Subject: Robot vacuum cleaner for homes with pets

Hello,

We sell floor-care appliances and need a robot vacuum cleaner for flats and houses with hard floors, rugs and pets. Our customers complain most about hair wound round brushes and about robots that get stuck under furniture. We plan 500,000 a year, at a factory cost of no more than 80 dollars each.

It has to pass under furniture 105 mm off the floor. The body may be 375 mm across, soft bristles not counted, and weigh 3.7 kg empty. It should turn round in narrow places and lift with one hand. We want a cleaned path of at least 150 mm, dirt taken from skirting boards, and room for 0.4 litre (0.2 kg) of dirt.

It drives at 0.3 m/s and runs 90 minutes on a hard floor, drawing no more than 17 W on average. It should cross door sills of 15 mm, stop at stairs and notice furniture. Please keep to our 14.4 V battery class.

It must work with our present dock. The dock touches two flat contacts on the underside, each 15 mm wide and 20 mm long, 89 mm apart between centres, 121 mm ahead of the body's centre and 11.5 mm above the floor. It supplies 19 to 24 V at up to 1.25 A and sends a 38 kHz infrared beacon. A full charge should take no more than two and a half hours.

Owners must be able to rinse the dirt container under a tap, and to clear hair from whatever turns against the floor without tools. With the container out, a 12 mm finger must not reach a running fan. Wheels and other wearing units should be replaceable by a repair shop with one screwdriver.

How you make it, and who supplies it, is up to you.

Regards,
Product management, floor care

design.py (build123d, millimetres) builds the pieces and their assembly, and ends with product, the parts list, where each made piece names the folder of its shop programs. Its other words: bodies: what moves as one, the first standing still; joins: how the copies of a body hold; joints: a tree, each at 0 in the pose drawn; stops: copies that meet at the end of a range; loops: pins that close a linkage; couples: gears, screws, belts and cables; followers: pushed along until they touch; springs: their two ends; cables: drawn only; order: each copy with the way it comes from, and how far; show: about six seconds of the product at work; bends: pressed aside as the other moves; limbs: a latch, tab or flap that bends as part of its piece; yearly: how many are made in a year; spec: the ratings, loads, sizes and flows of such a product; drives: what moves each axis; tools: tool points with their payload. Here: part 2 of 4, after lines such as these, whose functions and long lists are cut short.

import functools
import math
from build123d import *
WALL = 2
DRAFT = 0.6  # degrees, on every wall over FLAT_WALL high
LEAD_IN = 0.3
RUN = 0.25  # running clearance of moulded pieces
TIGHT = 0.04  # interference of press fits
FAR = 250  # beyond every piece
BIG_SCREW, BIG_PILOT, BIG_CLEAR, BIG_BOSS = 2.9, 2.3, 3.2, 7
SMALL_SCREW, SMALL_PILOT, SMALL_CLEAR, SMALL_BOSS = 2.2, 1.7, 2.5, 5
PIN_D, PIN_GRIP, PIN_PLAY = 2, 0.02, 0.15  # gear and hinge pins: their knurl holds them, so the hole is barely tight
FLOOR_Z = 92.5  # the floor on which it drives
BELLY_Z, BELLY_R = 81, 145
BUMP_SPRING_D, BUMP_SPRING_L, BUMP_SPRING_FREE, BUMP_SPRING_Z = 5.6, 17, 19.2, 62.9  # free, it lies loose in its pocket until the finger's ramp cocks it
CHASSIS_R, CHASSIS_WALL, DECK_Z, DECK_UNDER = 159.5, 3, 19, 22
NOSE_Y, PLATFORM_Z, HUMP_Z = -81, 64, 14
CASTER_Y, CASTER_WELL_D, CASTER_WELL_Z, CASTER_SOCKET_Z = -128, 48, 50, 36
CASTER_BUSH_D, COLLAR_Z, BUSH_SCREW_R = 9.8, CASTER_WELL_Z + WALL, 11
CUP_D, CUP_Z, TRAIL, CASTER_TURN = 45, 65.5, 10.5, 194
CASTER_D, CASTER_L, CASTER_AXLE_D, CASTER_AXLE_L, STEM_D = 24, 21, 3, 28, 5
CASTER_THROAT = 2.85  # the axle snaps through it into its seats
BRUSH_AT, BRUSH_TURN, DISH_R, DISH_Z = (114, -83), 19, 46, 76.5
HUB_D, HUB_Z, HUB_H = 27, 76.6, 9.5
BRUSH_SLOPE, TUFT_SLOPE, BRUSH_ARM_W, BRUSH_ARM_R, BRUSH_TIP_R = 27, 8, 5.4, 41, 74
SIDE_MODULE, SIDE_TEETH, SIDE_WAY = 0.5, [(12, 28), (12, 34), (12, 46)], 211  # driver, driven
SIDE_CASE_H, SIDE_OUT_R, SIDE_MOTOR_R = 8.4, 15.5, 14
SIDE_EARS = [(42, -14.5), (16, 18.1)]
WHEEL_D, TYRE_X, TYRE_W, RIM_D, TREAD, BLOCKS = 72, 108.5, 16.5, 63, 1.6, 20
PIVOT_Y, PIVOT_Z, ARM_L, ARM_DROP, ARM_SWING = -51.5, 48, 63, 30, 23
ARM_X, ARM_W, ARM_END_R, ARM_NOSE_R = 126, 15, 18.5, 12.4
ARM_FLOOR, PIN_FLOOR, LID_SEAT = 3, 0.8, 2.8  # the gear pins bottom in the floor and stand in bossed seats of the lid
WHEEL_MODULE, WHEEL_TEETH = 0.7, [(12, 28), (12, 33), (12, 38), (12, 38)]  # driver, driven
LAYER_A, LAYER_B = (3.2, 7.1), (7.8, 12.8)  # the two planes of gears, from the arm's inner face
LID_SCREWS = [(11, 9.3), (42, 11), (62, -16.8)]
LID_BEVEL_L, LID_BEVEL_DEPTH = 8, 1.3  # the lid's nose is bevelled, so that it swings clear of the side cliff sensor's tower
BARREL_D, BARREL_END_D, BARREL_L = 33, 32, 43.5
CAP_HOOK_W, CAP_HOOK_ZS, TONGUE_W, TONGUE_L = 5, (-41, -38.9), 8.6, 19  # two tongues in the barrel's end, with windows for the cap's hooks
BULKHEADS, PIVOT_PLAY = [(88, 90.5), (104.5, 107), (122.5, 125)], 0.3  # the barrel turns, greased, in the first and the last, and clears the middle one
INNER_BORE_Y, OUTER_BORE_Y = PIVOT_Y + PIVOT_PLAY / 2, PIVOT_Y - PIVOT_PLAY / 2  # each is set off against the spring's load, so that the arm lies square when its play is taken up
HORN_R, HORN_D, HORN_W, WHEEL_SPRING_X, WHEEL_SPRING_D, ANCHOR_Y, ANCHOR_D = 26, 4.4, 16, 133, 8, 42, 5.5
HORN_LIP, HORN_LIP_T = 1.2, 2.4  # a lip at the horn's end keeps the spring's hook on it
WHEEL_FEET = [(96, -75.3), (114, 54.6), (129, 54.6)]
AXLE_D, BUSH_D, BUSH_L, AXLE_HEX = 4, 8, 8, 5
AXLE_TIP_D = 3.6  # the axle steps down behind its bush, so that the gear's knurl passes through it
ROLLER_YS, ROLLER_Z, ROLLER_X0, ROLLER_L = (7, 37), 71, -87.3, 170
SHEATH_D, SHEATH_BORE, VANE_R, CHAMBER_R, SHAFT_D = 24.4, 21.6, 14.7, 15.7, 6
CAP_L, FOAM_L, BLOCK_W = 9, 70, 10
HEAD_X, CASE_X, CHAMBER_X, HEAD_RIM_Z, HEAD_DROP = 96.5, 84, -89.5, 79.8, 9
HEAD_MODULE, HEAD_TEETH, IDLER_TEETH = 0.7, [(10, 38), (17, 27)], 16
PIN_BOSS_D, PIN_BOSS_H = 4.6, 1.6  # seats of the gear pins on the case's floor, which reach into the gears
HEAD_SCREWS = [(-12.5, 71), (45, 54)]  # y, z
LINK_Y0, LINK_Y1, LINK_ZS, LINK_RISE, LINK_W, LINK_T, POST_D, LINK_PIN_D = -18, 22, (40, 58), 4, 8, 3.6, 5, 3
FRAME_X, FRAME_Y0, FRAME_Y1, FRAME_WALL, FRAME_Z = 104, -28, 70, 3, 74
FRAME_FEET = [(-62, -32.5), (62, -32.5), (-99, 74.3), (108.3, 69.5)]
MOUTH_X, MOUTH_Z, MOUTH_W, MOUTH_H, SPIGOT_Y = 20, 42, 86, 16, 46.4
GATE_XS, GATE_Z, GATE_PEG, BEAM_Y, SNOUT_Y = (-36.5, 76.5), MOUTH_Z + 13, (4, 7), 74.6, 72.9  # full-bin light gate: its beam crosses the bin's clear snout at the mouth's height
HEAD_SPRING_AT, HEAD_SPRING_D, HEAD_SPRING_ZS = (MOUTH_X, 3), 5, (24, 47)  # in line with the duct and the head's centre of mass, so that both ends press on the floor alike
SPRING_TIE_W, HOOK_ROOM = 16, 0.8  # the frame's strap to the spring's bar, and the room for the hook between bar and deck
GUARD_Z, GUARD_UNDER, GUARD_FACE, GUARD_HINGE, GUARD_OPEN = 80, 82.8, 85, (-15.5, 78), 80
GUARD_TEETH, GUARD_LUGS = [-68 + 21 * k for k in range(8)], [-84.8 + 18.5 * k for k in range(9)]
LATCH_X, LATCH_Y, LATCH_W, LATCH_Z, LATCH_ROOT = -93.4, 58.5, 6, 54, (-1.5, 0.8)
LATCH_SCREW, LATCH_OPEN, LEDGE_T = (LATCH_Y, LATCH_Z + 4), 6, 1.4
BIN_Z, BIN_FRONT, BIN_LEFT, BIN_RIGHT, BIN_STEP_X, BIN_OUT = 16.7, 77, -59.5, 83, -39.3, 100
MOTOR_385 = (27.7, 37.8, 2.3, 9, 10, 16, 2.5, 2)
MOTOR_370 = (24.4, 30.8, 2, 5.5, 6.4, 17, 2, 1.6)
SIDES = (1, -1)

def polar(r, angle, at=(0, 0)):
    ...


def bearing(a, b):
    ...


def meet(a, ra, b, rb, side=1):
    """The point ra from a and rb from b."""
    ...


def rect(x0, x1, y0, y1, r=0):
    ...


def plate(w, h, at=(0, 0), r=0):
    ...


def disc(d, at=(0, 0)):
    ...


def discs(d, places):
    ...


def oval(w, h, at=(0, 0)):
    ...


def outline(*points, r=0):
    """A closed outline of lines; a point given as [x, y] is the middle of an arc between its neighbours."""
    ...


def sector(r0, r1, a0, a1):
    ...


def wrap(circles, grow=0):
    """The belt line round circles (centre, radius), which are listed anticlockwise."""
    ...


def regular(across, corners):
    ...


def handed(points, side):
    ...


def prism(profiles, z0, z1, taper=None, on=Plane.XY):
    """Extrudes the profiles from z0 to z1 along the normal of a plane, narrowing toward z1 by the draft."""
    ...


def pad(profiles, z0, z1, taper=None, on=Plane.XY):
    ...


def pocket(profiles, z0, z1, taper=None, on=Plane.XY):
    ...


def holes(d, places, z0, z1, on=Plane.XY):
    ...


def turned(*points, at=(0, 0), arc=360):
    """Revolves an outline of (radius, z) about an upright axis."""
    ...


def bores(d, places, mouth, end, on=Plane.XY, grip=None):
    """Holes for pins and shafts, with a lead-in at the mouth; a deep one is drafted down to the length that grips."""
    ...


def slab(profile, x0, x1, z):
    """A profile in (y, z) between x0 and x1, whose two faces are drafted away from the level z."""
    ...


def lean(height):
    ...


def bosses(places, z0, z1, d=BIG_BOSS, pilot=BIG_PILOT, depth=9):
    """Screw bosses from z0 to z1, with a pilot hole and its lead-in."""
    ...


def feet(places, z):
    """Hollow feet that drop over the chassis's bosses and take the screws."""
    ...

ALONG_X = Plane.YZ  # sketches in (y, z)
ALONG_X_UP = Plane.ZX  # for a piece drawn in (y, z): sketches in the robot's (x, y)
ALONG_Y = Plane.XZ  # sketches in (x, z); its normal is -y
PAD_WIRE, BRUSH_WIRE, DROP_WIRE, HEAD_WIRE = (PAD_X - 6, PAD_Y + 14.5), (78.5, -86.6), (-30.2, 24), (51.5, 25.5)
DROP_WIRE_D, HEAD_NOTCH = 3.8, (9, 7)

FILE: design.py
# ======== Caster

def make_caster_cup():
    r, axle_z, jaw = CUP_D / 2, FLOOR_Z - CASTER_D / 2, CASTER_THROAT / 2
    room = rect(TRAIL - CASTER_D / 2 - 0.8, FAR, -CASTER_L / 2 - 0.5, CASTER_L / 2 + 0.5, 2)
    with BuildPart() as p:
        add(turned((0, CUP_Z), (r, CUP_Z), (r - 0.2, 73), [13, 80], (0, 82)))
        hollow = turned((0, CUP_Z), (r - 1.8, CUP_Z), (r - 2, 72), [12.2, 78.3], (0, 80.2))
        add(hollow.cut(*prism(rect(TRAIL - CASTER_D / 2 - 3.2, FAR, -CASTER_L / 2 - 2.6, CASTER_L / 2 + 2.6, 3), FLOOR_Z, CUP_Z - 1)), mode=Mode.SUBTRACT)
        pad([rect(TRAIL - 4.5, TRAIL + 4.5, s * (CASTER_L / 2 + 0.5), s * (CASTER_AXLE_L / 2 + 1.6), 1.8) for s in SIDES], 74, axle_z + 2.6)  # ears
        pocket(room, FLOOR_Z, CUP_Z + WALL)
        pocket(disc(CASTER_AXLE_D, (TRAIL, axle_z)) + outline((TRAIL - jaw, axle_z), (TRAIL + jaw, axle_z), (TRAIL + jaw, axle_z + 1.4), (TRAIL + 1.9, axle_z + 3), (TRAIL - 1.9, axle_z + 3), (TRAIL - jaw, axle_z + 1.4)),
               -CASTER_AXLE_L / 2 - 0.2, CASTER_AXLE_L / 2 + 0.2, 0, ALONG_Y)  # snap seats of the axle
        pad(disc(STEM_D + 3.6), CUP_Z, COLLAR_Z + 1.5)
        bores(STEM_D - TIGHT, [(0, 0)], COLLAR_Z + 1.5, CUP_Z, grip=5.5)
        holes(6.4, [(BUSH_SCREW_R, 0)], CUP_Z, CUP_Z + WALL)  # with the roller out, a driver reaches the bush's screw
    return p.part


def make_caster_bush():
    with BuildPart() as p:
        pad(wrap([((0, 0), 6.5), ((BUSH_SCREW_R, 0), 3.2)]), CASTER_WELL_Z, COLLAR_Z)
        pad(disc(CASTER_BUSH_D), CASTER_WELL_Z, CASTER_SOCKET_Z)
        bores(STEM_D + 0.2, [(0, 0)], COLLAR_Z, CASTER_SOCKET_Z, grip=5)
        holes(BIG_CLEAR, [(BUSH_SCREW_R, 0)], CASTER_WELL_Z, COLLAR_Z)
    return p.part


def make_caster_roller():
    r, h, bore = CASTER_D / 2, CASTER_L / 2, (CASTER_AXLE_D + 0.15) / 2
    half = [(3.4, h), (3.6, 1.2), (r - 2.6, 1.2), (r - 2.5, h - 3), (r - 2.4, h - 0.8), (r - 1.4, h - 0.8)]
    with BuildPart() as p:
        add(turned((bore + lean(h), h), *half, [r, 0], *[(q, -z) for q, z in half[::-1]], (bore + lean(h), -h), (bore, 0)))
    return p.part


def stem_profile():
    r, tip, top = STEM_D / 2, CASTER_SOCKET_Z - 2.8, CUP_Z - 0.8
    return [(0, tip), (r - 0.4, tip), (r, tip + 0.4), (r, COLLAR_Z + 0.1), (4, COLLAR_Z + 0.1), (4, COLLAR_Z + 1.5), (r, COLLAR_Z + 1.5), (r, top - 0.4), (r - 0.4, top), (0, top)]


CLIP_GROOVE_D, CLIP_ZS = 4, (CASTER_SOCKET_Z - 0.85, CASTER_SOCKET_Z - 0.1)  # DIN 6799


def make_caster_stem():
    with BuildPart() as p:
        add(turned(*stem_profile()))
        pocket(disc(2 * STEM_D) - disc(CLIP_GROOVE_D), *CLIP_ZS)
    return p.part


# ======== Gears: 20 degree involute, greased at assembly; pinions are shifted out and their wheels in

GEAR_SHIFT, BACKLASH = 0.3, 0.08  # in modules; each gear is thinned by BACKLASH


def gear(module, teeth, shift=0.0):
    pressure, pitch = math.radians(20), module * teeth / 2
    base, root, tip = pitch * math.cos(pressure), pitch - module * (1.25 - shift), pitch + module * (1 + shift)
    involute = lambda a: math.tan(a) - a
    half = lambda r: math.degrees((math.pi / 2 + 2 * shift * math.tan(pressure) - BACKLASH) / teeth + involute(pressure) - involute(math.acos(min(base / r, 1))))
    foot = max(base, root)
    mid, points = (foot + tip) / 2, []
    for k in range(teeth):
        flank = lambda s: [polar(root, 360 * k / teeth + s * half(foot))] * (foot > root + 0.05) + [polar(foot, 360 * k / teeth + s * half(foot)), list(polar(mid, 360 * k / teeth + s * half(mid))), polar(tip, 360 * k / teeth + s * half(tip))]
        points += flank(-1) + flank(1)[::-1]
    return outline(*points)


def spacing(module, pair):
    return module * sum(pair) / 2


def phases(places, pairs, last=0):
    """The turn of each gear of a train at which its teeth mesh; the last gear stands at last."""
    turns = [last]
    for a, b, (driver, driven) in list(zip(places, places[1:], pairs))[::-1]:
        way = bearing(b, a)
        turns.insert(0, way + 180 + (180 - driven * (turns[0] - way)) / driver)
    return turns


def thin_web(module, teeth, z0, z1, hub):
    """Cores a wheel from its free face z0 down to a web."""
    rim = module * (teeth - 3.1) - 3
    if rim > hub + 2.5:
        pocket(disc(rim) - disc(hub), z0, z0 + math.copysign(abs(z1 - z0) - WALL, z1 - z0))


def pinion(module, teeth, length, shaft):
    with BuildPart() as p:
        pad(gear(module, teeth, GEAR_SHIFT), 0, length, 0)
        bores(shaft - TIGHT, [(0, 0)], 0, length)
    return p.part


def bore_over_boss(face, end):
    """A gear's bore, which starts in a recess over its pin's boss."""
    holes(PIN_BOSS_D + 0.6, [(0, 0)], face, face + PIN_BOSS_H)
    bores(PIN_D + PIN_PLAY, [(0, 0)], face + PIN_BOSS_H, end)


def cluster(module, wheel, small, wheel_zs, end, over_boss=False):
    """A wheel between wheel_zs (free face first) with its pinion, which runs on to end."""
    with BuildPart() as p:
        pad(gear(module, wheel, -GEAR_SHIFT), *wheel_zs, 0)
        pad(gear(module, small, GEAR_SHIFT), wheel_zs[1], end, 0)
        thin_web(module, wheel, *wheel_zs, PIN_D + 3.4)
        if over_boss:
            bore_over_boss(end, wheel_zs[0])
        else:
            bores(PIN_D + PIN_PLAY, [(0, 0)], wheel_zs[0], end)
    return p.part


# Pins: diameter, length, and the stretch that is knurled. Those in through holes are pressed flush by a flat punch. The knurl is drawn smooth
PINS = {"wheel": (PIN_D, 14.8, (0.2, 2.1)), "side": (PIN_D, 10, (0.2, 1.5)), "head": (PIN_D, 11.5, (0.2, 1.7)),
        "guard": (PIN_D, 6, (2.8, 5.8)), "door": (PIN_D, 8, (0.2, 2.9)), "link": (LINK_PIN_D, 6, (0.3, 2.4))}


def pin_profile(d, z0, z1):
    r, c = d / 2, d / 10
    return [(0, z0), (r - c, z0), (r, z0 + c), (r, z1 - c), (r - c, z1), (0, z1)]


def pin(d, length, knurl=None):
    with BuildPart() as p:
        add(turned(*pin_profile(d, 0, length)))
    return p.part


def make_wheel_gear_pin():
    return pin(*PINS["wheel"])


def make_side_gear_pin():
    return pin(*PINS["side"])


def make_head_gear_pin():
    return pin(*PINS["head"])


def make_guard_pin():
    return pin(*PINS["guard"])


def make_door_pin():
    return pin(*PINS["door"])


def make_link_pin():
    return pin(*PINS["link"])


def motor_face(motor, at, turn, z0, z1):
    """The holes for a motor's boss and its two screws."""
    holes(motor[4] + 0.1, [at], z0, z1)
    holes(motor[6] + 0.3, motor_screws(motor, at, turn), z0, z1)


def motor_screws(motor, at, turn):
    return [polar(s * motor[5] / 2, turn, at) for s in SIDES]


# ======== Wheel modules: the arm's x runs from its pivot to the axle, its z outboard, its -y to the robot's top

MOTOR_TURN = 76
HORN_WAY = -90 - ARM_DROP + ARM_SWING / 2  # upright in the middle of the swing
HORN, HORN_END = polar(HORN_R, HORN_WAY), WHEEL_SPRING_X - ARM_X + 3


def wheel_train():
    steps = [spacing(WHEEL_MODULE, pair) for pair in WHEEL_TEETH]
    first, third = polar(steps[0], MOTOR_TURN - 90), polar(steps[3], 197, (ARM_L, 0))
    return [(0, 0), first, meet(first, steps[1], third, steps[2], -1), third, (ARM_L, 0)]


def arm_place(side):
    return Plane((side * ARM_X, PIVOT_Y, PIVOT_Z), (0, *polar(1, ARM_DROP)), (side, 0, 0)).location


def horn_at(lift=0):
    """y and z of the arm's horn."""
    return polar(HORN_R, ARM_DROP + HORN_WAY - lift, (PIVOT_Y, PIVOT_Z))


def arm_circles():
    pivot, first, second, third, axle = wheel_train()
    return [(pivot, ARM_NOSE_R), (second, 14.6), (third, 16.4), (LID_SCREWS[2], 4), (axle, 16.3)]


def arm_plan(inset=0):
    return wrap(arm_circles(), -inset) + disc(2 * (ARM_END_R - inset), (ARM_L, 0))


def arm_flank():
    """y and z of both ends of the straight flank over the axle, with the arm fully raised."""
    (a, ra), (b, rb) = arm_circles()[2:4]
    normal = bearing(a, b) - math.degrees(math.acos((ra - rb) / math.dist(a, b)))
    ends = polar(ra, normal, a), polar(rb, normal, b)
    return [polar(math.hypot(*q), bearing((0, 0), q) + ARM_DROP - ARM_SWING, (PIVOT_Y, PIVOT_Z)) for q in ends]


def make_right_arm():
    top, axle = ARM_W - WALL, (ARM_L, 0)
    (end0, end1), middle, (land0, land1) = [(a - ARM_X, b - ARM_X) for a, b in BULKHEADS]
    with BuildPart() as p:
        finger = wrap([(polar(BARREL_D / 2 - 4, HORN_WAY), 6), (HORN, HORN_D / 2 + 0.6)])
        pad(arm_plan(), 0, top)
        pocket(arm_plan(1.6), top, ARM_FLOOR)
        pad(disc(BARREL_D + 2) + finger, 0, ARM_FLOOR, DRAFT)
        bosses(LID_SCREWS, ARM_FLOOR, top, SMALL_BOSS + 0.4, SMALL_PILOT, 7)
        pad(disc(HORN_D, HORN), 0, -HORN_W)  # it passes through the outer bulkhead to the wheel-drop switch
        pad(disc(HORN_D, HORN), ARM_FLOOR, HORN_END)
        pad(disc(HORN_D - 0.4, polar(HORN_LIP + 0.2, HORN_WAY - 90, HORN)), HORN_END - HORN_LIP_T, HORN_END)
        # the barrel round the motor is the pivot: a shoulder and two lands
        r, end = BARREL_D / 2, BARREL_END_D / 2
        add(turned((0, 0), (r + 1, 0), (r + 0.8, land1 + RUN), (r, land1 + RUN), (r - 0.04, land0), (end + 0.38, land0 - 0.5), (end, end1), (end - 0.05, end0 - 0.2),
                   (end - 0.2, end0 - 0.4), (end - 0.25, end0 - 3.4), (end - 0.5, -BARREL_L), (0, -BARREL_L)))
        pocket(disc(MOTOR_385[0] + 1.2), -BARREL_L, 0)
        pocket(plate(CAP_HOOK_W + 0.4, BARREL_D), *CAP_HOOK_ZS, 0)
        pocket([plate(1.2, BARREL_D, (s * (TONGUE_W + 1.2) / 2, 0)) for s in SIDES], -BARREL_L, TONGUE_L - BARREL_L)
        motor_face(MOTOR_385, (0, 0), MOTOR_TURN, 0, ARM_FLOOR)
        pad(disc(BUSH_D + 4.4, axle), 0, WALL - BUSH_L)
        bores(BUSH_D - 1.5 * TIGHT, [axle], WALL - BUSH_L, WALL, grip=2.5)
        pocket(disc(BUSH_D - 0.5, axle), ARM_FLOOR, WALL, 10)  # the bush stops on this shoulder
        bores(PIN_D - PIN_GRIP, wheel_train()[1:4], ARM_FLOOR, PIN_FLOOR)
    return p.part


def make_right_arm_lid():
    under = ARM_W - WALL
    bevel = outline((ARM_NOSE_R - LID_BEVEL_L, ARM_W), (ARM_NOSE_R, ARM_W - LID_BEVEL_DEPTH), (ARM_NOSE_R, ARM_W))
    with BuildPart() as p:
        pad(arm_plan(0.1), under, ARM_W)
        fillet(p.faces().sort_by(Axis.Z)[-1].edges(), 0.9)
        pocket(bevel, -ARM_END_R, ARM_END_R, 0, Plane.XZ.rotated((0, 0, HORN_WAY - 90)))
        pad(disc(2 * ARM_END_R - 3.6, (ARM_L, 0)) - disc(2 * ARM_END_R - 6, (ARM_L, 0)) & rect(ARM_L + 4, FAR, -12, FAR), under, under - 1.2)  # lap
        holes(SMALL_CLEAR, LID_SCREWS, under, ARM_W)
        pad(discs(PIN_D + 4.4, wheel_train()[1:4]) + discs(AXLE_D + 4.6, [(ARM_L, 0)]), ARM_W, under + LID_SEAT + 1.1, 15)
        bores(PIN_D + 0.08, wheel_train()[1:4], under, under + LID_SEAT)
        bores(AXLE_TIP_D + 0.2, [(ARM_L, 0)], under, under + LID_SEAT)
    return p.part


def mirrored(part, plane):
    with BuildPart() as p:
        add(part)
        mirror(about=plane, mode=Mode.REPLACE)
    return p.part


def make_left_arm():
    return mirrored(make_right_arm(), Plane.XZ)


def make_left_arm_lid():
    return mirrored(make_right_arm_lid(), Plane.XZ)


def make_wheel_pinion():
    return pinion(WHEEL_MODULE, WHEEL_TEETH[0][0], LAYER_A[1] - LAYER_A[0], MOTOR_385[2])


def make_first_wheel_gear():
    return cluster(WHEEL_MODULE, WHEEL_TEETH[0][1], WHEEL_TEETH[1][0], LAYER_A, LAYER_B[1])


def make_second_wheel_gear():
    return cluster(WHEEL_MODULE, WHEEL_TEETH[1][1], WHEEL_TEETH[2][0], LAYER_B[::-1], LAYER_A[0])


def make_third_wheel_gear():
    return cluster(WHEEL_MODULE, WHEEL_TEETH[2][1], WHEEL_TEETH[3][0], LAYER_A, LAYER_B[1])


def make_axle_gear():
    teeth = WHEEL_TEETH[3][1]
    with BuildPart() as p:
        pad(gear(WHEEL_MODULE, teeth, -GEAR_SHIFT), *LAYER_B, 0)
        pad(disc(6.8), LAYER_B[0], AXLE_STEP)
        thin_web(WHEEL_MODULE, teeth, *LAYER_B[::-1], 8.4)
        bores(AXLE_TIP_D - 2 * TIGHT, [(0, 0)], AXLE_STEP, LAYER_B[1], grip=6)
    return p.part

HUB_FACE = TYRE_X - ARM_X + 0.6
HUB_END = WALL - BUSH_L - 0.15
AXLE_HEAD_D, AXLE_HEAD_H, AXLE_END = 8, 1.6, ARM_W - WALL + LID_SEAT - 0.2
AXLE_SEAT, AXLE_STEP = HUB_FACE + AXLE_HEAD_H - 0.4, WALL + 0.1


def axle_profile():
    r, tip, rim, face = AXLE_D / 2 - 0.01, AXLE_TIP_D / 2 - 0.01, AXLE_HEAD_D / 2, AXLE_SEAT - AXLE_HEAD_H
    return [(0, face), (rim - 0.4, face), (rim, face + 0.4), (rim, AXLE_SEAT), (r, AXLE_SEAT), (r, AXLE_STEP), (tip, AXLE_STEP + LEAD_IN),
            (tip, AXLE_END - LEAD_IN), (tip - LEAD_IN, AXLE_END), (0, AXLE_END)]


def make_wheel_axle():
    with BuildPart() as p:
        add(turned(*axle_profile()))
        pad(regular(AXLE_HEX, 6), AXLE_SEAT, HUB_END - 2, 0)
    return p.part


def make_wheel_hub():
    back, r = TYRE_X + TYRE_W - ARM_X, RIM_D / 2
    with BuildPart() as p:
        add(turned((0, HUB_FACE), (r - lean(TYRE_W), HUB_FACE), (r, back), (r - 2.4, back), (r - 2.7, HUB_FACE + 2.6), (5, HUB_FACE + 2.6), (4.8, HUB_END), (0, HUB_END)))
        pad([Rot(0, 0, a) * rect(4, r - 1.5, -0.8, 0.8) for a in range(0, 360, 45)], HUB_FACE + WALL, HUB_END - 0.5)
        holes(AXLE_HEAD_D + 0.4, [(0, 0)], HUB_FACE, AXLE_SEAT)
        pocket(regular(AXLE_HEX + 0.1, 6), AXLE_SEAT, HUB_END - 1.8)
        holes(AXLE_D - 2 * TIGHT, [(0, 0)], AXLE_SEAT, HUB_END)
    return p.part


TREAD_ZS = (TYRE_X - ARM_X + 4.4, TYRE_X - ARM_X + TYRE_W - 6)  # the middle row
TREAD_FLOOR, TREAD_FLANK = 3.2, 34  # its gaps flare, so that four slides can draw them


def make_tyre():
    z0, r, rim = TYRE_X - ARM_X, WHEEL_D / 2, RIM_D / 2
    z1, step = z0 + TYRE_W, 360 / BLOCKS
    with BuildPart() as p:
        add(turned((rim - lean(TYRE_W), z0), (r - 1.6, z0), (r - 0.3, z0 + 1.3), [r, z0 + TYRE_W / 2], (r - 0.3, z1 - 1.3), (r - 1.6, z1), (rim, z1), (rim - lean(TYRE_W), HUB_FACE)))
        outer = [sector(r - TREAD, r + 1, (k + 0.25) * step, (k + 0.75) * step) for k in range(BLOCKS)]
        pocket(outer, z0, TREAD_ZS[0], 0)
        pocket(outer, TREAD_ZS[1], z1, 0)
        floor, top = TREAD_FLOOR / 2, TREAD_FLOOR / 2 + (TREAD + 0.1) * math.tan(math.radians(TREAD_FLANK))
        gap = outline((r - TREAD, -floor), (r + 0.1, -top), (r + 0.1, top), (r - TREAD, floor))
        pocket([Rot(0, 0, k * step) * gap for k in range(BLOCKS)], *TREAD_ZS, 0)
    return p.part


ENCODER_Z = -MOTOR_385[1] - 5  # face of the Hall board


def cap_windows():
    return [rect(-CAP_HOOK_W / 2, CAP_HOOK_W / 2, s * 13, s * 17) & disc(BARREL_END_D + 0.3) for s in SIDES]


def make_encoder_cap():
    """It shields the encoder and keeps the arm in its housing."""
    z, r, floor = BULKHEADS[0][0] - ARM_X - 0.4, BARREL_END_D / 2, ENCODER_Z - 3.2
    with BuildPart() as p:
        add(turned((r, z), (r + 1.8, z), (r + 1.6, floor - 1.8), (4.5, floor - 1.8), (4.5, floor), (r - lean(z - floor), floor)))
        pocket(cap_windows(), floor - 1.8, CAP_HOOK_ZS[0] + 0.1)
        hook = turned((r + 0.5, CAP_HOOK_ZS[0] + 0.1), (r - 0.8, CAP_HOOK_ZS[0] + 0.1), (r - 0.8, CAP_HOOK_ZS[0] + 0.4), (r + 0.5, CAP_HOOK_ZS[1] + 0.3))
        add((hook & prism(plate(CAP_HOOK_W - 0.4, FAR), z, floor, 0)[0]).solids())
    return p.part


SWITCH_X, SWITCH_PITCH, SWITCH_T, SWITCH_PRESSED, SWITCH_STROKE = 115, 6.5, 5.8, 5.7, 1.5  # the arm presses it 0.7 past its trip and 0.6 short of its end
ROOF_Z = HUMP_Z + WALL
SWITCH_Z = horn_at()[1] - SWITCH_T / 2
SWITCH_Y = horn_at()[0] + HORN_D / 2 + SWITCH_PRESSED
SWITCH_SCREWS = [(SWITCH_X + s * SWITCH_PITCH / 2, SWITCH_Y) for s in SIDES]


def housing_hood(inset=0):
    """The hood over the motor, seen from the side."""
    r = BARREL_D / 2 + WALL + 0.4 - inset
    foot = r + lean(PIVOT_Z - HUMP_Z) + 0.05
    return outline((PIVOT_Y - foot, HUMP_Z), (PIVOT_Y + foot, HUMP_Z), (PIVOT_Y + r, PIVOT_Z), [PIVOT_Y, PIVOT_Z + r], (PIVOT_Y - r, PIVOT_Z))


def horn_window():
    """The horn's way through the outer bulkhead; its rear edge stops the dropped arm."""
    (down, z), up = horn_at(), horn_at(ARM_SWING)[0]
    return rect(up - HORN_D / 2 - 1, down + HORN_D / 2 - lean(1), z - HORN_D / 2 - 1.2, z + HORN_D / 2 + 0.6, 1)


def make_right_wheel_housing():
    (x0, x1), (x2, x3), (x4, x5) = BULKHEADS
    rear, edge, rise = 50, 138.3, lean(PIVOT_Z - HUMP_Z)
    with BuildPart() as p:
        add(slab(housing_hood(), x0 - rise, x3 + rise, HUMP_Z))
        add(slab(housing_hood(WALL), x1 - rise, x2 + rise, HUMP_Z), mode=Mode.SUBTRACT)
        pad(outline((x2 + rise, PIVOT_Y - 19), (x5, PIVOT_Y - 19), (edge, PIVOT_Y - 11), (edge, rear), (x2 + rise, rear)), HUMP_Z, ROOF_Z)
        add(slab(housing_hood(0.4), x4 - rise, x5 + rise, HUMP_Z))
        pad(outline((x2, PIVOT_Y + 17.8), (x3, PIVOT_Y + 17.8), (x3, rear - 2.8), (edge - 4, rear - 2.8), (edge - 4, rear), (x2, rear)), HUMP_Z, BELLY_Z - 5)  # fender
        pad([plate(8, 4, (x, rear)) for x, y in WHEEL_FEET[1:]], HUMP_Z, ROOF_Z)
        feet(WHEEL_FEET, HUMP_Z)
        holes(BARREL_END_D + PIVOT_PLAY, [(INNER_BORE_Y, PIVOT_Z)], x0 - 1, x1 + 1, ALONG_X)
        bores(BARREL_D + PIVOT_PLAY, [(OUTER_BORE_Y, PIVOT_Z)], x5 + 0.2, x2 - 1, ALONG_X)
        pocket(horn_window(), x4 - 1, x5 + 1, 0, ALONG_X)
        # the raised arm lies on this wall, so a load on the robot's top goes straight to the wheel
        (y0, z0), (y1, z1) = arm_flank()
        add(slab(outline((y0 - 0.4, HUMP_Z), (y1 + 0.4, HUMP_Z), (y1, z1), (y0, z0)), ARM_X, ARM_X + 2.7, HUMP_Z))
        # the spring's anchor and the seat of the wheel-drop switch
        z = horn_at()[1]
        pad(disc(ANCHOR_D, (WHEEL_SPRING_X, ANCHOR_Y)), ROOF_Z, z + 4)
        bosses(SWITCH_SCREWS, ROOF_Z, SWITCH_Z, 4.4, 1.5, 4.6)
        holes(DROP_WIRE_D, [DROP_WIRE], x2 - 1, x3 + 1, ALONG_X)
    return p.part


def make_left_wheel_housing():
    return mirrored(make_right_wheel_housing(), Plane.YZ)


def coil(d, wire, length):
    with BuildPart() as p:
        pad(disc(d) - disc(d - 2 * wire), 0, length, 0)
    return p.part


def wheel_spring_ends(side):
    y, z = horn_at()
    return (side * WHEEL_SPRING_X, y + HORN_D / 2, z), (side * WHEEL_SPRING_X, ANCHOR_Y - ANCHOR_D / 2, z)


WHEEL_SPRING_WIRE, BUMP_SPRING_WIRE, HEAD_SPRING_WIRE = 0.9, 0.5, 0.4


def make_wheel_spring():
    return coil(WHEEL_SPRING_D, WHEEL_SPRING_WIRE, math.dist(*wheel_spring_ends(1)))


def make_bumper_spring():
    return coil(BUMP_SPRING_D, BUMP_SPRING_WIRE, BUMP_SPRING_L)


def make_head_spring():
    return coil(HEAD_SPRING_D, HEAD_SPRING_WIRE, HEAD_SPRING_ZS[1] - HEAD_SPRING_ZS[0])


# ======== Side brush drive: x runs from the brush to the motor

SIDE_FLOOR, SIDE_A, SIDE_B = 1.6, (1.8, 4.6), (5.3, 8.2)
SIDE_LID = SIDE_CASE_H + 1.6
BRUSH_PEG, BRUSH_JOURNAL = 5, 7.4
BRUSH_SEAT = HUB_Z + 5.4


def side_train():
    steps = [spacing(SIDE_MODULE, pair) for pair in SIDE_TEETH]
    motor, second = (35, 0), polar(steps[2], 9)
    return [motor, meet(motor, steps[0], second, steps[1], -1), second, (0, 0)]


def side_plan(inset=0):
    motor = side_train()[0]
    return disc(2 * (SIDE_OUT_R - inset)) + disc(2 * (SIDE_MOTOR_R - inset), motor) + rect(0, motor[0], inset - 9.5, 13.4 - inset)


def side_ears():
    return [wrap([(at, 3), ((at[0], at[1] * 0.75), 3)]) for at in SIDE_EARS]


def make_side_case():
    motor, first, second, out = side_train()
    with BuildPart() as p:
        pad([side_plan(), side_ears()[0]], 0, SIDE_CASE_H)
        pad(side_ears()[1], 0, WALL)
        pocket(side_plan(1.6), SIDE_CASE_H, SIDE_FLOOR)
        holes(BIG_CLEAR, SIDE_EARS, 0, SIDE_CASE_H)
        motor_face(MOTOR_370, motor, 90, 0, SIDE_FLOOR)
        bores(PIN_D - PIN_GRIP, [first, second], SIDE_FLOOR, 0)
        bores(4 + 0.15, [out], SIDE_FLOOR, 0)
    return p.part


def make_side_lid():
    motor, first, second, out = side_train()
    with BuildPart() as p:
        pad([side_plan(0.1), side_ears()[0]], SIDE_CASE_H, SIDE_LID, DRAFT)
        pad(disc(2 * SIDE_OUT_R - 0.4) - disc(2 * SIDE_OUT_R - 3) - disc(PIN_D + 0.6, second), SIDE_LID, DISH_Z - PLATFORM_Z, DRAFT)  # hair shield
        pad(sector(SIDE_OUT_R - 2.8, SIDE_OUT_R - 1.75, 80, 280), SIDE_CASE_H, SIDE_CASE_H - 1.2)  # lap
        x, wall = SIDE_EARS[1][0], 13.6  # the second ear is stepped down, so that its screw clears the bottom cover
        pad(rect(x - 3, x + 3, wall - 1.5, wall + 1.6), SIDE_CASE_H, SIDE_LID)
        pad(rect(x - 3, x + 3, wall, wall + 1.6), SIDE_CASE_H, WALL)
        pad(wrap([(SIDE_EARS[1], 2.8), ((x, wall + 2), 2.8)]) & rect(0, FAR, wall + 1, FAR), WALL, 2 * WALL)
        holes(BIG_CLEAR, SIDE_EARS, 0, SIDE_LID)
        bores(PIN_D + 0.08, [first, second], SIDE_CASE_H, SIDE_LID)
        bores(BRUSH_JOURNAL + 0.2, [out], SIDE_CASE_H, SIDE_LID)
    return p.part


def make_side_pinion():
    return pinion(SIDE_MODULE, SIDE_TEETH[0][0], SIDE_A[1] - SIDE_A[0], MOTOR_370[2])


def make_first_side_gear():
    return cluster(SIDE_MODULE, SIDE_TEETH[0][1], SIDE_TEETH[1][0], SIDE_A, SIDE_B[1])


def make_second_side_gear():
    return cluster(SIDE_MODULE, SIDE_TEETH[1][1], SIDE_TEETH[2][0], SIDE_B[::-1], SIDE_A[0])


def make_brush_gear():
    shoulder, seat = HUB_Z - PLATFORM_Z, BRUSH_SEAT - PLATFORM_Z
    tip, face = seat + 2.2, BRUSH_PEG / 2 - lean(seat - shoulder)
    with BuildPart() as p:
        pad(gear(SIDE_MODULE, SIDE_TEETH[2][1], -GEAR_SHIFT), *SIDE_A, 0)
        pad(disc(4), SIDE_A[0], 0.1)
        pad(disc(BRUSH_JOURNAL + 1.4), SIDE_A[1], SIDE_B[1])
        pad(disc(BRUSH_JOURNAL), SIDE_B[1], shoulder, 0)
        pad(plate(BRUSH_PEG, BRUSH_PEG), shoulder, tip)
        # two barbs hold the hub and let go at about 25 N; the slot's core is drawn first, so that they strip from the mould
        barb = [(face - 0.3, seat - 0.4), (face + 0.35, seat + 0.7), (face + 0.35, seat + 1), (face - 0.3, tip - 0.2)]
        pad([outline(*handed(barb, s)) for s in SIDES], -1.8, 1.8, 0, ALONG_Y)
        pocket(plate(2, 2 * BRUSH_PEG), tip, shoulder + 0.3)
        holes(SMALL_PILOT, [(0, 0)], 0, shoulder - WALL)  # core, for an even wall
    return p.part


ARM_ROOT_R, ARM_ROOT_Z, ARM_T, TANG = 7, HUB_Z + 4, 3.4, (7, 10.4)
ARM_KNEE = polar(19, BRUSH_SLOPE, (TANG[1], ARM_ROOT_Z))
ARM_END = polar((BRUSH_ARM_R - ARM_KNEE[0]) / math.cos(math.radians(TUFT_SLOPE)), TUFT_SLOPE, ARM_KNEE)
TUFT_W, TUFT_T, TUFT_GRIP = 3.4, 1.6, 6
TUFT_PLACE = Pos(*polar(ARM_T / 2, 90 + TUFT_SLOPE, ARM_END)) * Rot(0, 0, TUFT_SLOPE)


def make_brush_hub():
    r, top, ways = HUB_D / 2, HUB_Z + HUB_H, range(0, 360, 120)
    with BuildPart() as p:
        add(turned((0, HUB_Z), (r, HUB_Z), (r - 0.1, HUB_Z + 1.5), [10.4, top - 2.7], (5, top), (0, top)))
        core = turned((5.4, HUB_Z), (r - 1.7, HUB_Z), [9.6, top - 4.2], (5.6, top - 2))
        add(core.cut(*prism([Rot(0, 0, a) * rect(0, HUB_D, -BRUSH_ARM_W / 2 - 1.7, BRUSH_ARM_W / 2 + 1.7) for a in ways], top, HUB_Z - 1)), mode=Mode.SUBTRACT)
        pocket([Rot(0, 0, a) * rect(ARM_ROOT_R - 0.1, HUB_D, -BRUSH_ARM_W / 2 - 0.1, BRUSH_ARM_W / 2 + 0.1) for a in ways], top, ARM_ROOT_Z)
        pocket([Rot(0, 0, a) * rect(*TANG, TIGHT / 4 - BRUSH_ARM_W / 2, BRUSH_ARM_W / 2 - TIGHT / 4) for a in ways], ARM_ROOT_Z, HUB_Z)
        pocket(plate(BRUSH_PEG + 0.1, BRUSH_PEG + 0.1), HUB_Z, BRUSH_SEAT + 1)
        pocket(disc(7.6), top, BRUSH_SEAT)  # the peg's barbs catch on its floor
    return p.part


def make_brush_arm():
    """Drawn lying: x is the radius, y the robot's z."""
    knee_top, end_top = polar(ARM_T, 90 + (BRUSH_SLOPE + TUFT_SLOPE) / 2, ARM_KNEE), polar(ARM_T, 90 + TUFT_SLOPE, ARM_END)
    with BuildPart() as p:
        side = outline((TANG[0], HUB_Z - 1.6), (TANG[1] - 0.3, HUB_Z - 1.6), (TANG[1] + 0.7, HUB_Z - 0.4), (TANG[1] + 0.7, HUB_Z), (TANG[1], HUB_Z), (TANG[1], ARM_ROOT_Z), ARM_KNEE, ARM_END, end_top, knee_top, (TANG[0] + 1.5, ARM_ROOT_Z + ARM_T + 0.4), (TANG[0], ARM_ROOT_Z + ARM_T))
        pad(side, -BRUSH_ARM_W / 2, BRUSH_ARM_W / 2, 0)
        pocket(TUFT_PLACE * rect(-TUFT_GRIP, 1, -TUFT_T / 2, TUFT_T / 2), -TUFT_W / 2, TUFT_W / 2, 0)
    return p.part


# ======== Cleaning head: its gear case is drawn in (y, z), with its own z along the robot's x

CHAMBER_WALL = 1.8
CASE_FLOOR, CASE_RIM = CASE_X + WALL, HEAD_X - 1.8
HEAD_A, HEAD_B = (CASE_FLOOR + 0.2, CASE_FLOOR + 4.6), (CASE_FLOOR + 5.3, CASE_RIM - 0.2)
PEG_X, PEG_NECK_X, JOURNAL_D, PEG_ACROSS = CASE_X - 5.6, CASE_X - 2.3, 9, 6
HEAD_MOTOR_TURN = 150
POSTS = [(LINK_Y1, z - LINK_RISE) for z in LINK_ZS]
LINK_L = math.dist((LINK_Y0, LINK_ZS[0]), POSTS[0])
LINK_TURN = bearing((LINK_Y0, LINK_ZS[0]), POSTS[0])
LINK_SWING = math.degrees(math.asin((HEAD_DROP - LINK_RISE) / LINK_L)) - LINK_TURN
LINK_X = HEAD_X + 0.3


def stop_pin_at():
    """The pin between the links that the upper one meets when the head has dropped; the lower one stays 0.3 off it."""
    gap = (LINK_W + LINK_PIN_D) / 2
    up, down = math.radians(LINK_TURN), math.radians(LINK_TURN + LINK_SWING)
    clear = (gap + 0.3) / math.cos(up)
    run = (LINK_ZS[1] - LINK_ZS[0] - clear - gap / math.cos(down)) / (math.tan(down) - math.tan(up))
    return LINK_Y0 + run, LINK_ZS[1] + run * math.tan(up) - clear


def head_train():
    """Motor, cluster, front roller, two idlers, rear roller."""
    front, rear = [(y, ROLLER_Z) for y in ROLLER_YS]
    second = polar(spacing(HEAD_MODULE, HEAD_TEETH[1]), 239, front)
    step, across = spacing(HEAD_MODULE, (HEAD_TEETH[1][1], IDLER_TEETH)), HEAD_MODULE * (IDLER_TEETH + GEAR_SHIFT)  # both idlers are shifted out
    mid = sum(ROLLER_YS) / 2
    z = ROLLER_Z - math.sqrt(step ** 2 - (mid - across / 2 - front[0]) ** 2)
    return [polar(spacing(HEAD_MODULE, HEAD_TEETH[0]), 244, second), second, front, (mid - across / 2, z), (mid + across / 2, z), rear]


HEAD_PAIRS = [*HEAD_TEETH, (HEAD_TEETH[1][1], IDLER_TEETH), (IDLER_TEETH, IDLER_TEETH), (IDLER_TEETH, HEAD_TEETH[1][1])]


def case_plan(inset=0):
    motor, second, front, idler1, idler2, rear = head_train()
    return wrap([(motor, 13), ((32, 56), 9), (rear, 11.6), (front, 11.6), (second, 15.6)], -inset)


def case_ears():
    return [wrap([(at, 2.8), (polar(6, bearing(at, (12, 62)), at), 2.8)]) - case_plan(1) for at in HEAD_SCREWS]


def chamber(r):
    """The two arches over the rollers, seen from the side."""
    (y0, y1), mid = ROLLER_YS, sum(ROLLER_YS) / 2
    valley, foot = ROLLER_Z - math.sqrt(r * r - (mid - y0) ** 2), lean(HEAD_RIM_Z - ROLLER_Z) + 0.02
    return outline((y0 - r - foot, HEAD_RIM_Z), (y0 - r, ROLLER_Z), [y0, ROLLER_Z - r], (mid, valley), [y1, ROLLER_Z - r], (y1 + r, ROLLER_Z), (y1 + r + foot, HEAD_RIM_Z))


def mouth(grow=0):
    return plate(MOUTH_W + 2 * grow, MOUTH_H + 2 * grow, (MOUTH_X, MOUTH_Z), 5 + grow)


PLENUM_Y0, PLENUM_Y1, THROAT_Y0, THROAT_Y1 = 12, 40, 14, 30
PLENUM_TOP = MOUTH_Z - MOUTH_H / 2 - WALL


CHEEK_X, BLOCK_SEAT_Z, APRON_Z = WALL + 0.3 - HEAD_X, ROLLER_Z - BLOCK_W / 2, 69
SKID_Y, SKID_Z, SKID_XS = -20.2, 74, [*GUARD_TEETH[:-1], CASE_X - 4]  # 45 degree ribs and noses lift the head over a sill
SPRING_EYE_D, SPRING_EYE_Z = 1.8, HEAD_SPRING_ZS[1] + 2.2


def latch_room():
    return prism(rect(LATCH_X - 3.3, CHAMBER_X + 3, LATCH_Y - 3.5, LATCH_Y + 3.5), HEAD_RIM_Z, LATCH_Z + 8)


def make_head_housing():
    outer, x0, x1 = CHAMBER_R + CHAMBER_WALL, MOUTH_X - MOUTH_W / 2, MOUTH_X + MOUTH_W / 2
    past = CASE_X + 2
    with BuildPart() as p:
        add(slab(chamber(outer), CHAMBER_X - CHAMBER_WALL - 0.3, past, HEAD_RIM_Z))
        pad(rect(CHAMBER_X - 1, past, FRAME_Y0 + 3.5, ROLLER_YS[0] - outer + 1), APRON_Z, APRON_Z - CHAMBER_WALL)  # apron over the motor
        skid = outline((SKID_Y - 0.1, APRON_Z - 0.5), (ROLLER_YS[0] - outer, APRON_Z - 0.5), (ROLLER_YS[0] - outer, HEAD_RIM_Z), (SKID_Y + HEAD_RIM_Z - SKID_Z, HEAD_RIM_Z), (SKID_Y, SKID_Z))
        add([slab(skid, x - 0.8, x + 0.8, APRON_Z - 0.5) for x in SKID_XS])
        pad(rect(CHAMBER_X - 1, past, ROLLER_YS[0] - outer - 0.5, ROLLER_YS[0] - outer + 1), APRON_Z, HEAD_RIM_Z)
        # plenum, from the throat between the rollers to the spigot of the duct
        pad(rect(x0 - WALL, x1 + WALL, PLENUM_Y0, PLENUM_Y1, 2), ROLLER_Z - 2, PLENUM_TOP)
        pad(mouth(CHAMBER_WALL), -PLENUM_Y1 + 1, -SPIGOT_Y, on=ALONG_Y)
        # left end: a cheek for the links and the guard, tied to the chamber by the seats of the bearing blocks
        y, z = GUARD_HINGE
        side = outline((SKID_Y, z - 0.5), (SKID_Y + 0.1, 72), (LINK_Y1 - 5, POSTS[0][1] - 5), (LINK_Y1 + 5, POSTS[0][1] - 5), (LATCH_Y - 5.3, 60), (LATCH_Y - 5, HEAD_RIM_Z), (y + 3.5, HEAD_RIM_Z), (y + 1.5, z + 3.5), (SKID_Y + 4, z + 3.5))
        add(slab(side, -HEAD_X - 1, CHEEK_X, HEAD_RIM_Z))
        pad(rect(CHEEK_X - 1, CHAMBER_X - 1, ROLLER_YS[0] - 13, LATCH_Y - 6), HEAD_RIM_Z, BLOCK_SEAT_Z - WALL)
        pocket(rect(CHEEK_X + 0.02, CHAMBER_X - CHAMBER_WALL - 0.35, ROLLER_YS[0] - 11.3, LATCH_Y - 7.2), HEAD_RIM_Z, BLOCK_SEAT_Z)
        # lugs for the gear case's screws
        front, (y, z) = HEAD_SCREWS[0][0], HEAD_SCREWS[1]
        pad(rect(CASE_X - 8, past, front - 2.7, front + 2.6), APRON_Z - CHAMBER_WALL + 0.2, HEAD_RIM_Z)
        add(slab(outline((y - 2.5, z), [y, z - 2.5], (y + 2.5, z), (y + 2.6, z + 6), (y - 2.6, z + 6)), CASE_X - 8, past, z + 6))
        add(prism(rect(-HEAD_X, CASE_X, -FAR, FAR), 0, FLOOR_Z, 0), mode=Mode.INTERSECT)
        pad(discs(POST_D, POSTS), -HEAD_X, -LINK_X - LINK_T, on=ALONG_X)
        bores(PIN_D + 0.15, [GUARD_HINGE], -HEAD_X, CHEEK_X, ALONG_X)
        bores(SMALL_PILOT, HEAD_SCREWS, CASE_X, CASE_X - 7, ALONG_X)
        # the latch is screwed in a chimney, whose outer wall keeps it from being overbent
        pad(rect(LATCH_X - 5.5, CHAMBER_X + 2.4, LATCH_Y - 7, LATCH_Y + 5.3), HEAD_RIM_Z, LATCH_Z)
        add(latch_room(), mode=Mode.SUBTRACT)
        back, seat = (LATCH_X + x for x in LATCH_ROOT)
        pocket(rect(back - 0.2, seat, LATCH_Y - LATCH_W / 2 - 0.1, LATCH_Y + LATCH_W / 2 + 0.1), LATCH_Z, LATCH_Z + 8, 0)
        holes(SMALL_BOSS, [LATCH_SCREW], -FRAME_X, back, ALONG_X)
        holes(SMALL_PILOT, [LATCH_SCREW], seat, CHAMBER_X + 3, ALONG_X)
        # eye of the spring
        x, y = HEAD_SPRING_AT
        pad(plate(6, 2, HEAD_SPRING_AT), ROLLER_Z - 5, HEAD_SPRING_ZS[1])
        holes(SPRING_EYE_D, [(x, SPRING_EYE_Z)], -y - 2, 2 - y, ALONG_Y)
        add(slab(chamber(CHAMBER_R), CHAMBER_X - 0.3, past, HEAD_RIM_Z), mode=Mode.SUBTRACT)
        pocket(rect(x0, x1, THROAT_Y0, THROAT_Y1, 2), ROLLER_Z, PLENUM_TOP + CHAMBER_WALL)
        pocket(mouth(), -SPIGOT_Y, -THROAT_Y1 + 3, on=ALONG_Y)
        pocket([rect(CHAMBER_X - CHAMBER_WALL - 0.8, CHAMBER_X + 0.6, y - BLOCK_W / 2 - 0.25, y + BLOCK_W / 2 + 0.25) for y in ROLLER_YS], HEAD_RIM_Z, BLOCK_SEAT_Z)
    return p.part


def make_head_gear_case():
    motor, second, front, idler1, idler2, rear = head_train()
    with BuildPart() as p:
        pad([case_plan(), *case_ears()], CASE_X, CASE_RIM)
        pocket(case_plan(1.2), CASE_RIM, CASE_FLOOR)
        pad(disc(MOTOR_385[0], motor), CASE_X, CASE_X + 1.2, DRAFT)
        motor_face(MOTOR_385, motor, HEAD_MOTOR_TURN, CASE_X, CASE_FLOOR)
        pad(discs(PIN_BOSS_D, [second, idler1, idler2]), CASE_FLOOR, CASE_FLOOR + PIN_BOSS_H)
        bores(PIN_D + 0.08, [second, idler1, idler2], CASE_FLOOR + PIN_BOSS_H, CASE_X + 0.95)
        bores(JOURNAL_D + 0.2, [front, rear], CASE_FLOOR, CASE_X)
        pocket(discs(SMALL_CLEAR + 0.1, HEAD_SCREWS), CASE_X, CASE_RIM)
    return p.part


def hatch(x0, x1, y0, y1):
    """The slanting grooves of a skid."""
    w = x1 - x0
    return [outline((x0, y), (x1, y + w), (x1, y + w + 1.2), (x0, y + 1.2)) for y in range(y0, round(y1 - w), 3)]


def make_head_gear_cover():
    skid_x = 90.5
    with BuildPart() as p:
        lobes = [wrap([(POSTS[0], 5), ((LINK_Y1 - 10, 50), 8)]), wrap([(GUARD_HINGE, 3.5), ((SKID_Y + 1, GUARD_HINGE[1] - 1.5), 1), ((-5, 70), 5)])]
        pad([case_plan(0.1), *case_ears(), *lobes], CASE_RIM, HEAD_X)
        pad(discs(POST_D, POSTS), HEAD_X, LINK_X + LINK_T)
        pad(outline((-7, 82.8), (52, 82.8), (49, GUARD_FACE), (-4, GUARD_FACE)), HEAD_X, skid_x)  # skid
        pad(rect(-3, 47, 78, 83), CASE_RIM, HEAD_X)
        pocket(hatch(skid_x + 1, HEAD_X - 1, -2, 47), GUARD_FACE, GUARD_FACE - 0.25, 0, ALONG_X_UP)
        bores(PIN_D - PIN_GRIP, head_train()[1:], CASE_RIM, HEAD_X)
        holes(SMALL_CLEAR, HEAD_SCREWS, CASE_RIM, HEAD_X)
        holes(PIN_D + 0.15, [GUARD_HINGE], CASE_RIM, HEAD_X)
    return p.part


def make_head_pinion():
    return pinion(HEAD_MODULE, HEAD_TEETH[0][0], HEAD_B[1] - HEAD_A[0] - 1.5, MOTOR_385[2])


def make_head_cluster():
    return cluster(HEAD_MODULE, HEAD_TEETH[0][1], HEAD_TEETH[1][0], HEAD_B[::-1], HEAD_A[0], True)


def make_head_idler():
    with BuildPart() as p:
        pad(gear(HEAD_MODULE, IDLER_TEETH, GEAR_SHIFT / 2), *HEAD_A, 0)
        pad(disc(PIN_D + 2.4), HEAD_A[1], HEAD_B[1])
        bore_over_boss(HEAD_A[0], HEAD_B[1])
    return p.part


def roller_gear(corners, hub):
    with BuildPart() as p:
        pad(gear(HEAD_MODULE, HEAD_TEETH[1][1], -GEAR_SHIFT), *HEAD_A, 0)
        thin_web(HEAD_MODULE, HEAD_TEETH[1][1], *HEAD_A[::-1], 5)
        pad(disc(JOURNAL_D), HEAD_A[0], CASE_X - 0.4)
        pad(regular(PEG_ACROSS, corners), CASE_X - 0.4, PEG_NECK_X)
        pad(regular(PEG_ACROSS, corners), PEG_NECK_X, PEG_X, 8)  # tapered, so that the roller can be tilted out
        if hub:  # the front gear is kept in place by the wheel of the cluster
            pad(disc(PIN_D + 3), HEAD_A[1], HEAD_B[1])
        bores(PIN_D + PIN_PLAY, [(0, 0)], HEAD_B[1] if hub else HEAD_A[1], CASE_X)
        pocket(disc(PIN_D + PIN_PLAY), CASE_X, PEG_X)  # drafted beyond the pin's end
    return p.part


def make_front_roller_gear():
    return roller_gear(6, False)


def make_rear_roller_gear():
    return roller_gear(4, True)


def make_head_link():
    with BuildPart() as p:
        plan = wrap([((0, 0), LINK_W / 2), ((LINK_L, 0), LINK_W / 2)])
        pad(plan, 0, LINK_T, 0)
        pocket(oval(LINK_L - 12, LINK_W - 3.6, (LINK_L / 2 - 0.5, 0)), 0, LINK_T - WALL)
        bores(LINK_PIN_D + 0.15, [(0, 0)], LINK_T, 0)
        bores(POST_D + 0.2, [(LINK_L, 0)], 0, LINK_T)
    return p.part


def frame_pins():
    return [(LINK_Y0, z) for z in LINK_ZS] + [stop_pin_at()]


def rear_holes():
    return [plate(GATE_PEG[0] + 0.2, GATE_PEG[1] + 0.2, (x, GATE_Z)) for x in GATE_XS]


def head_notch():
    """Open toward the deck, so that the head's lead lies in it with its plug on."""
    return prism(plate(HEAD_NOTCH[0], 12, (HEAD_WIRE[0], FRAME_Y0 + 1)), DECK_UNDER, DECK_UNDER + HEAD_NOTCH[1])


def make_head_frame():
    top = DECK_UNDER + WALL
    with BuildPart() as p:
        plan = lambda w: rect(w - FRAME_X, FRAME_X - w, FRAME_Y0 + w * 0.85, FRAME_Y1 - w * 0.85) + rect(w - 108.4, -90, 50.6 + w * 0.85, FRAME_Y1 - w * 0.85)
        pad(plan(0), DECK_UNDER, top)
        pad(plan(0) - plan(FRAME_WALL), top, FRAME_Z)
        feet(FRAME_FEET, DECK_UNDER)
        x, y = HEAD_SPRING_AT
        windows = [rect(-72, x - SPRING_TIE_W / 2, -24, -2, 4), rect(x + SPRING_TIE_W / 2, 90, -24, -2, 4), rect(-72, 90, 8, 58, 4)]
        pocket(windows + [plate(4, 6, (x + s * 3, y), 1) for s in SIDES], DECK_UNDER, top)  # the spring hooks on the bar between the last two
        pocket(plate(4, 2, HEAD_SPRING_AT), DECK_UNDER, DECK_UNDER + HOOK_ROOM)
        add(head_notch(), mode=Mode.SUBTRACT)
        for s in SIDES:
            for y, z in frame_pins():
                bores(LINK_PIN_D - PIN_GRIP, [(y, z)], s * (FRAME_X - lean(z - top - LINK_PIN_D)), s * (FRAME_X - FRAME_WALL - 0.5), ALONG_X)
        pocket(mouth(CHAMBER_WALL + 1.1), -FRAME_Y1, 4 - FRAME_Y1, 0, ALONG_Y)
        pocket(rear_holes(), -FRAME_Y1, 4 - FRAME_Y1, 0, ALONG_Y)
        holes(6, [LATCH_SCREW], -FAR, -FRAME_X, ALONG_X)  # for a driver
        pad([rect(s * (HEAD_X - 3), s * HEAD_X, LINK_Y1 - 6, LINK_Y1 + 6) for s in SIDES], top, POSTS[0][1] - 5.05)  # the lifted head lands on these
    return p.part

# The folds' wall is 0.55 thick, in silicone of 50 Shore A: they shear with less than the head's weight has left over its spring, so the rollers reach the floor
CUFF_Y, FOLDS, FOLD, FOLD_FLAT, BELLOWS_T = SPIGOT_Y - 5.4, 4, 4.5, 0.3, 1.35  # a fold is as deep as it is long, with a flat at crest and root; the wall is measured across the duct
DUCT_BORE = CHAMBER_WALL - 0.4  # round the mouth: the cuff is stretched over the spigot


def bellows(grow):
    """The folds between the spigot and the frame."""
    crests = [SPIGOT_Y + 1 + FOLD * (k + 0.5) for k in range(FOLDS)]
    crest, slope = mouth(grow + FOLD), math.degrees(math.atan2(FOLD, FOLD / 2 - FOLD_FLAT))
    flanks = [solid for y in crests for s in SIDES for solid in prism(crest, s * FOLD_FLAT / 2 - y, s * (FOLD - FOLD_FLAT) / 2 - y, slope, ALONG_Y)]
    return flanks + [solid for y in crests for solid in prism(crest, -y - FOLD_FLAT / 2, FOLD_FLAT / 2 - y, 0, ALONG_Y)]


def make_duct():
    """A bellows from the head's spigot through the frame, where it buttons in; its lip seals on the bin's snout."""
    seat, bore = FRAME_Y1 - lean(MOUTH_Z - MOUTH_H - DECK_UNDER), DUCT_BORE
    inner = FRAME_Y1 - FRAME_WALL * 0.85
    with BuildPart() as p:
        pad(mouth(bore + BELLOWS_T), -CUFF_Y, -SNOUT_Y - 0.4, 0, ALONG_Y)
        add(bellows(bore + BELLOWS_T))
        pad(mouth(CHAMBER_WALL + 1.7), 1 - inner, -inner, 0, ALONG_Y)  # bead behind the frame's wall
        pad(mouth(CHAMBER_WALL + 1.1), -inner, -seat, 0, ALONG_Y)
        pad(oval(MOUTH_W + 20, MOUTH_H + 17, (MOUTH_X, MOUTH_Z)), -seat, -seat - 2, on=ALONG_Y)
        pad(discs(3, [(MOUTH_X + 14 * k - 35, MOUTH_Z + s * 13.7) for k in range(6) for s in SIDES] + [(MOUTH_X + s * 50, MOUTH_Z) for s in SIDES]), -seat, -seat - 2.8, on=ALONG_Y)
        pocket(mouth(bore), -CUFF_Y, -BIN_FRONT - 2, 0, ALONG_Y)
        add(bellows(bore), mode=Mode.SUBTRACT)
    return p.part


GUARD_EARS = [(-HEAD_X + WALL + 0.55, -90), (90.2, CASE_RIM - 0.25)]


def make_guard():
    x0, x1, rail, under = ROLLER_X0 - 0.5, ROLLER_X0 + ROLLER_L + 0.3, 90, GUARD_UNDER
    with BuildPart() as p:
        # front ramp with its teeth, rear bar with its lugs
        pad(outline((-14.5, GUARD_Z), (-7, GUARD_Z), (-7, under), (-8.5, under), (-14.5, GUARD_Z + 0.9)), x0 - 3, x1 + 1, 0, ALONG_X)
        tooth = slab(outline((-14.5, GUARD_Z), (-7, GUARD_Z), (-3.5, under), (-3.5, GUARD_FACE), (-7.5, GUARD_FACE), (-14.5, GUARD_Z + 1.6)), -3, 3, GUARD_Z)
        add(slab(outline((51, GUARD_Z), (60, GUARD_Z), (60, GUARD_Z + 1), (56.5, GUARD_Z + 2.4), (55.5, GUARD_FACE), (49.5, GUARD_FACE), (49.5, under)), x0 - 0.2, x1 + 1, GUARD_Z))
        lug = slab(outline((55, GUARD_Z), (60, GUARD_Z), (60, GUARD_Z + 2.4), (55, GUARD_FACE - 0.6)), -3, 3, GUARD_Z)
        add([tooth.moved(Pos(x, 0)) for x in GUARD_TEETH] + [lug.moved(Pos(x, 0)) for x in GUARD_LUGS])
        # side rails, with the tabs between the rollers
        pad([rect(-100.5, x0, 0, 51.5, 2), rect(x0 - 6, x0, -12, 1), rect(x0 - 3.3, x0, -10, 55), rect(x1, rail, -12, 56), oval(24, 8, (x0 - 0.5, 22)), rect(76, x1 + 1, 19, 25, 1)], under, GUARD_FACE)
        pad([rect(x0 - 3.5, x0 + 0.1, -13.1, -7), rect(x0 - 3.5, x0, 51, 55.2), rect(x1 - 0.3, x1 + 1.2, -12, -7), rect(x1 - 0.3, x1 + 1.2, 51, 56)], GUARD_Z, under, DRAFT)
        pad([plate(1.6, 6, (CHAMBER_X - 3.2, y)) for y in ROLLER_YS], under, ROLLER_Z + BLOCK_W / 2 + 0.1)  # these hold the bearing blocks down
        pad(rect(CHAMBER_X - 4.2, CHAMBER_X - 2.2, -6.8, 50), under, GUARD_Z + 0.2)  # rib under the left rail
        pocket(hatch(-98, -91, 5, 47), GUARD_FACE, GUARD_FACE - 0.3)
        pocket(rect(x0 + 2, x1 - 2, 52.4, 54.2), GUARD_Z, under)
        pad(rect(LATCH_X + 1.1, x0, 54, LATCH_Y + 3), GUARD_Z, GUARD_Z + LEDGE_T)  # the latch hooks over this
        y, z = GUARD_HINGE
        ear = outline((y - 2.6, GUARD_Z), (y - 2.6, z), [y, z - 2.6], (y + 2.6, z), (y + 5.7, under), (y + 5.7, GUARD_FACE - 0.6), (y + 2.5, GUARD_FACE - 0.6))
        add([slab(ear, a, b, under) for a, b in GUARD_EARS])
        for inner, outer in (GUARD_EARS[0][::-1], GUARD_EARS[1]):
            bores(PIN_D - PIN_GRIP, [GUARD_HINGE], outer, inner, ALONG_X)
        pad([rect(GUARD_EARS[0][0] + 0.1, x0, -13, -9), rect(rail - 1, GUARD_EARS[1][1] - 0.1, -13, -9)], under, GUARD_FACE - 0.6)
    return p.part


def make_guard_latch():
    z, hook, (back, front) = LATCH_Z, GUARD_Z + LEDGE_T + 0.1, LATCH_ROOT
    with BuildPart() as p:
        side = outline((back, z), (front, z), (front, hook), (2.1, hook), (2.1, hook + 0.4), (0.9, hook + 1.6), (-5.5, hook + 1.6), (-5.5, hook - 0.4), (back, hook - 1))
        pad(Pos(LATCH_X, 0) * side, -LATCH_Y - LATCH_W / 2, LATCH_W / 2 - LATCH_Y, 0, ALONG_Y)
        holes(SMALL_CLEAR, [LATCH_SCREW], LATCH_X + back, LATCH_X + front, ALONG_X)
    return p.part


# ======== Rollers: z runs from the idle end to the drive end

def vanes(count, twist, root, tip_lean):
    """Chevron vanes: each half is a twisted rib."""
    r = SHEATH_D / 2
    section = outline(polar(r - 0.5, -root), polar(VANE_R, tip_lean - 1.4), polar(VANE_R, tip_lean + 1.4), polar(r - 0.5, root)).face()
    half = Solid.extrude_linear_with_rotation(section.moved(Pos(0, 0, ROLLER_L / 2)), (0, 0, 0), (0, 0, ROLLER_L / 2), twist)
    vane = half.fuse(half.mirror(Plane.XY.offset(ROLLER_L / 2)))
    return [vane.rotate(Axis.Z, 360 * k / count) for k in range(count)]


FRONT_VANES, FRONT_TWIST, REAR_VANES, REAR_TWIST, DASHES = 6, 45, 8, -45, 7


def make_front_sheath():
    with BuildPart() as p:
        pad(disc(SHEATH_D) - disc(SHEATH_BORE), 0, ROLLER_L, 0)
        add(vanes(FRONT_VANES, FRONT_TWIST, 4.5, 5))
    return p.part


def make_rear_sheath():
    with BuildPart() as p:
        pad(disc(SHEATH_D) - disc(SHEATH_BORE), 0, ROLLER_L, 0)
        add(vanes(REAR_VANES, REAR_TWIST, 3.6, -4))
        slope = math.degrees(math.atan(math.radians(REAR_TWIST) * SHEATH_D / ROLLER_L))
        dash = prism(plate(1, 6.5), SHEATH_D / 2 - 0.4, SHEATH_D / 2 + 1.2, 0, ALONG_X)[0]
        along = [(k + 0.5) / DASHES for k in range(DASHES)]
        add([dash.moved(Pos(0, 0, ROLLER_L / 2 * (1 + s * t)) * Rot(0, 0, 360 * (k + 0.5) / REAR_VANES + REAR_TWIST * t) * Rot(-s * slope, 0, 0)) for k in range(REAR_VANES) for t in along for s in SIDES])
    return p.part


SHAFT_ZS = (-6.5, ROLLER_L - 6.2)
SHAFT_GROOVE_D, SHAFT_GROOVE_ZS, BARB_Z = 5.2, (-5.6, -4), -4.8  # two tongues of the bearing block snap into this groove, clear of its floor, and let go at about 9 N
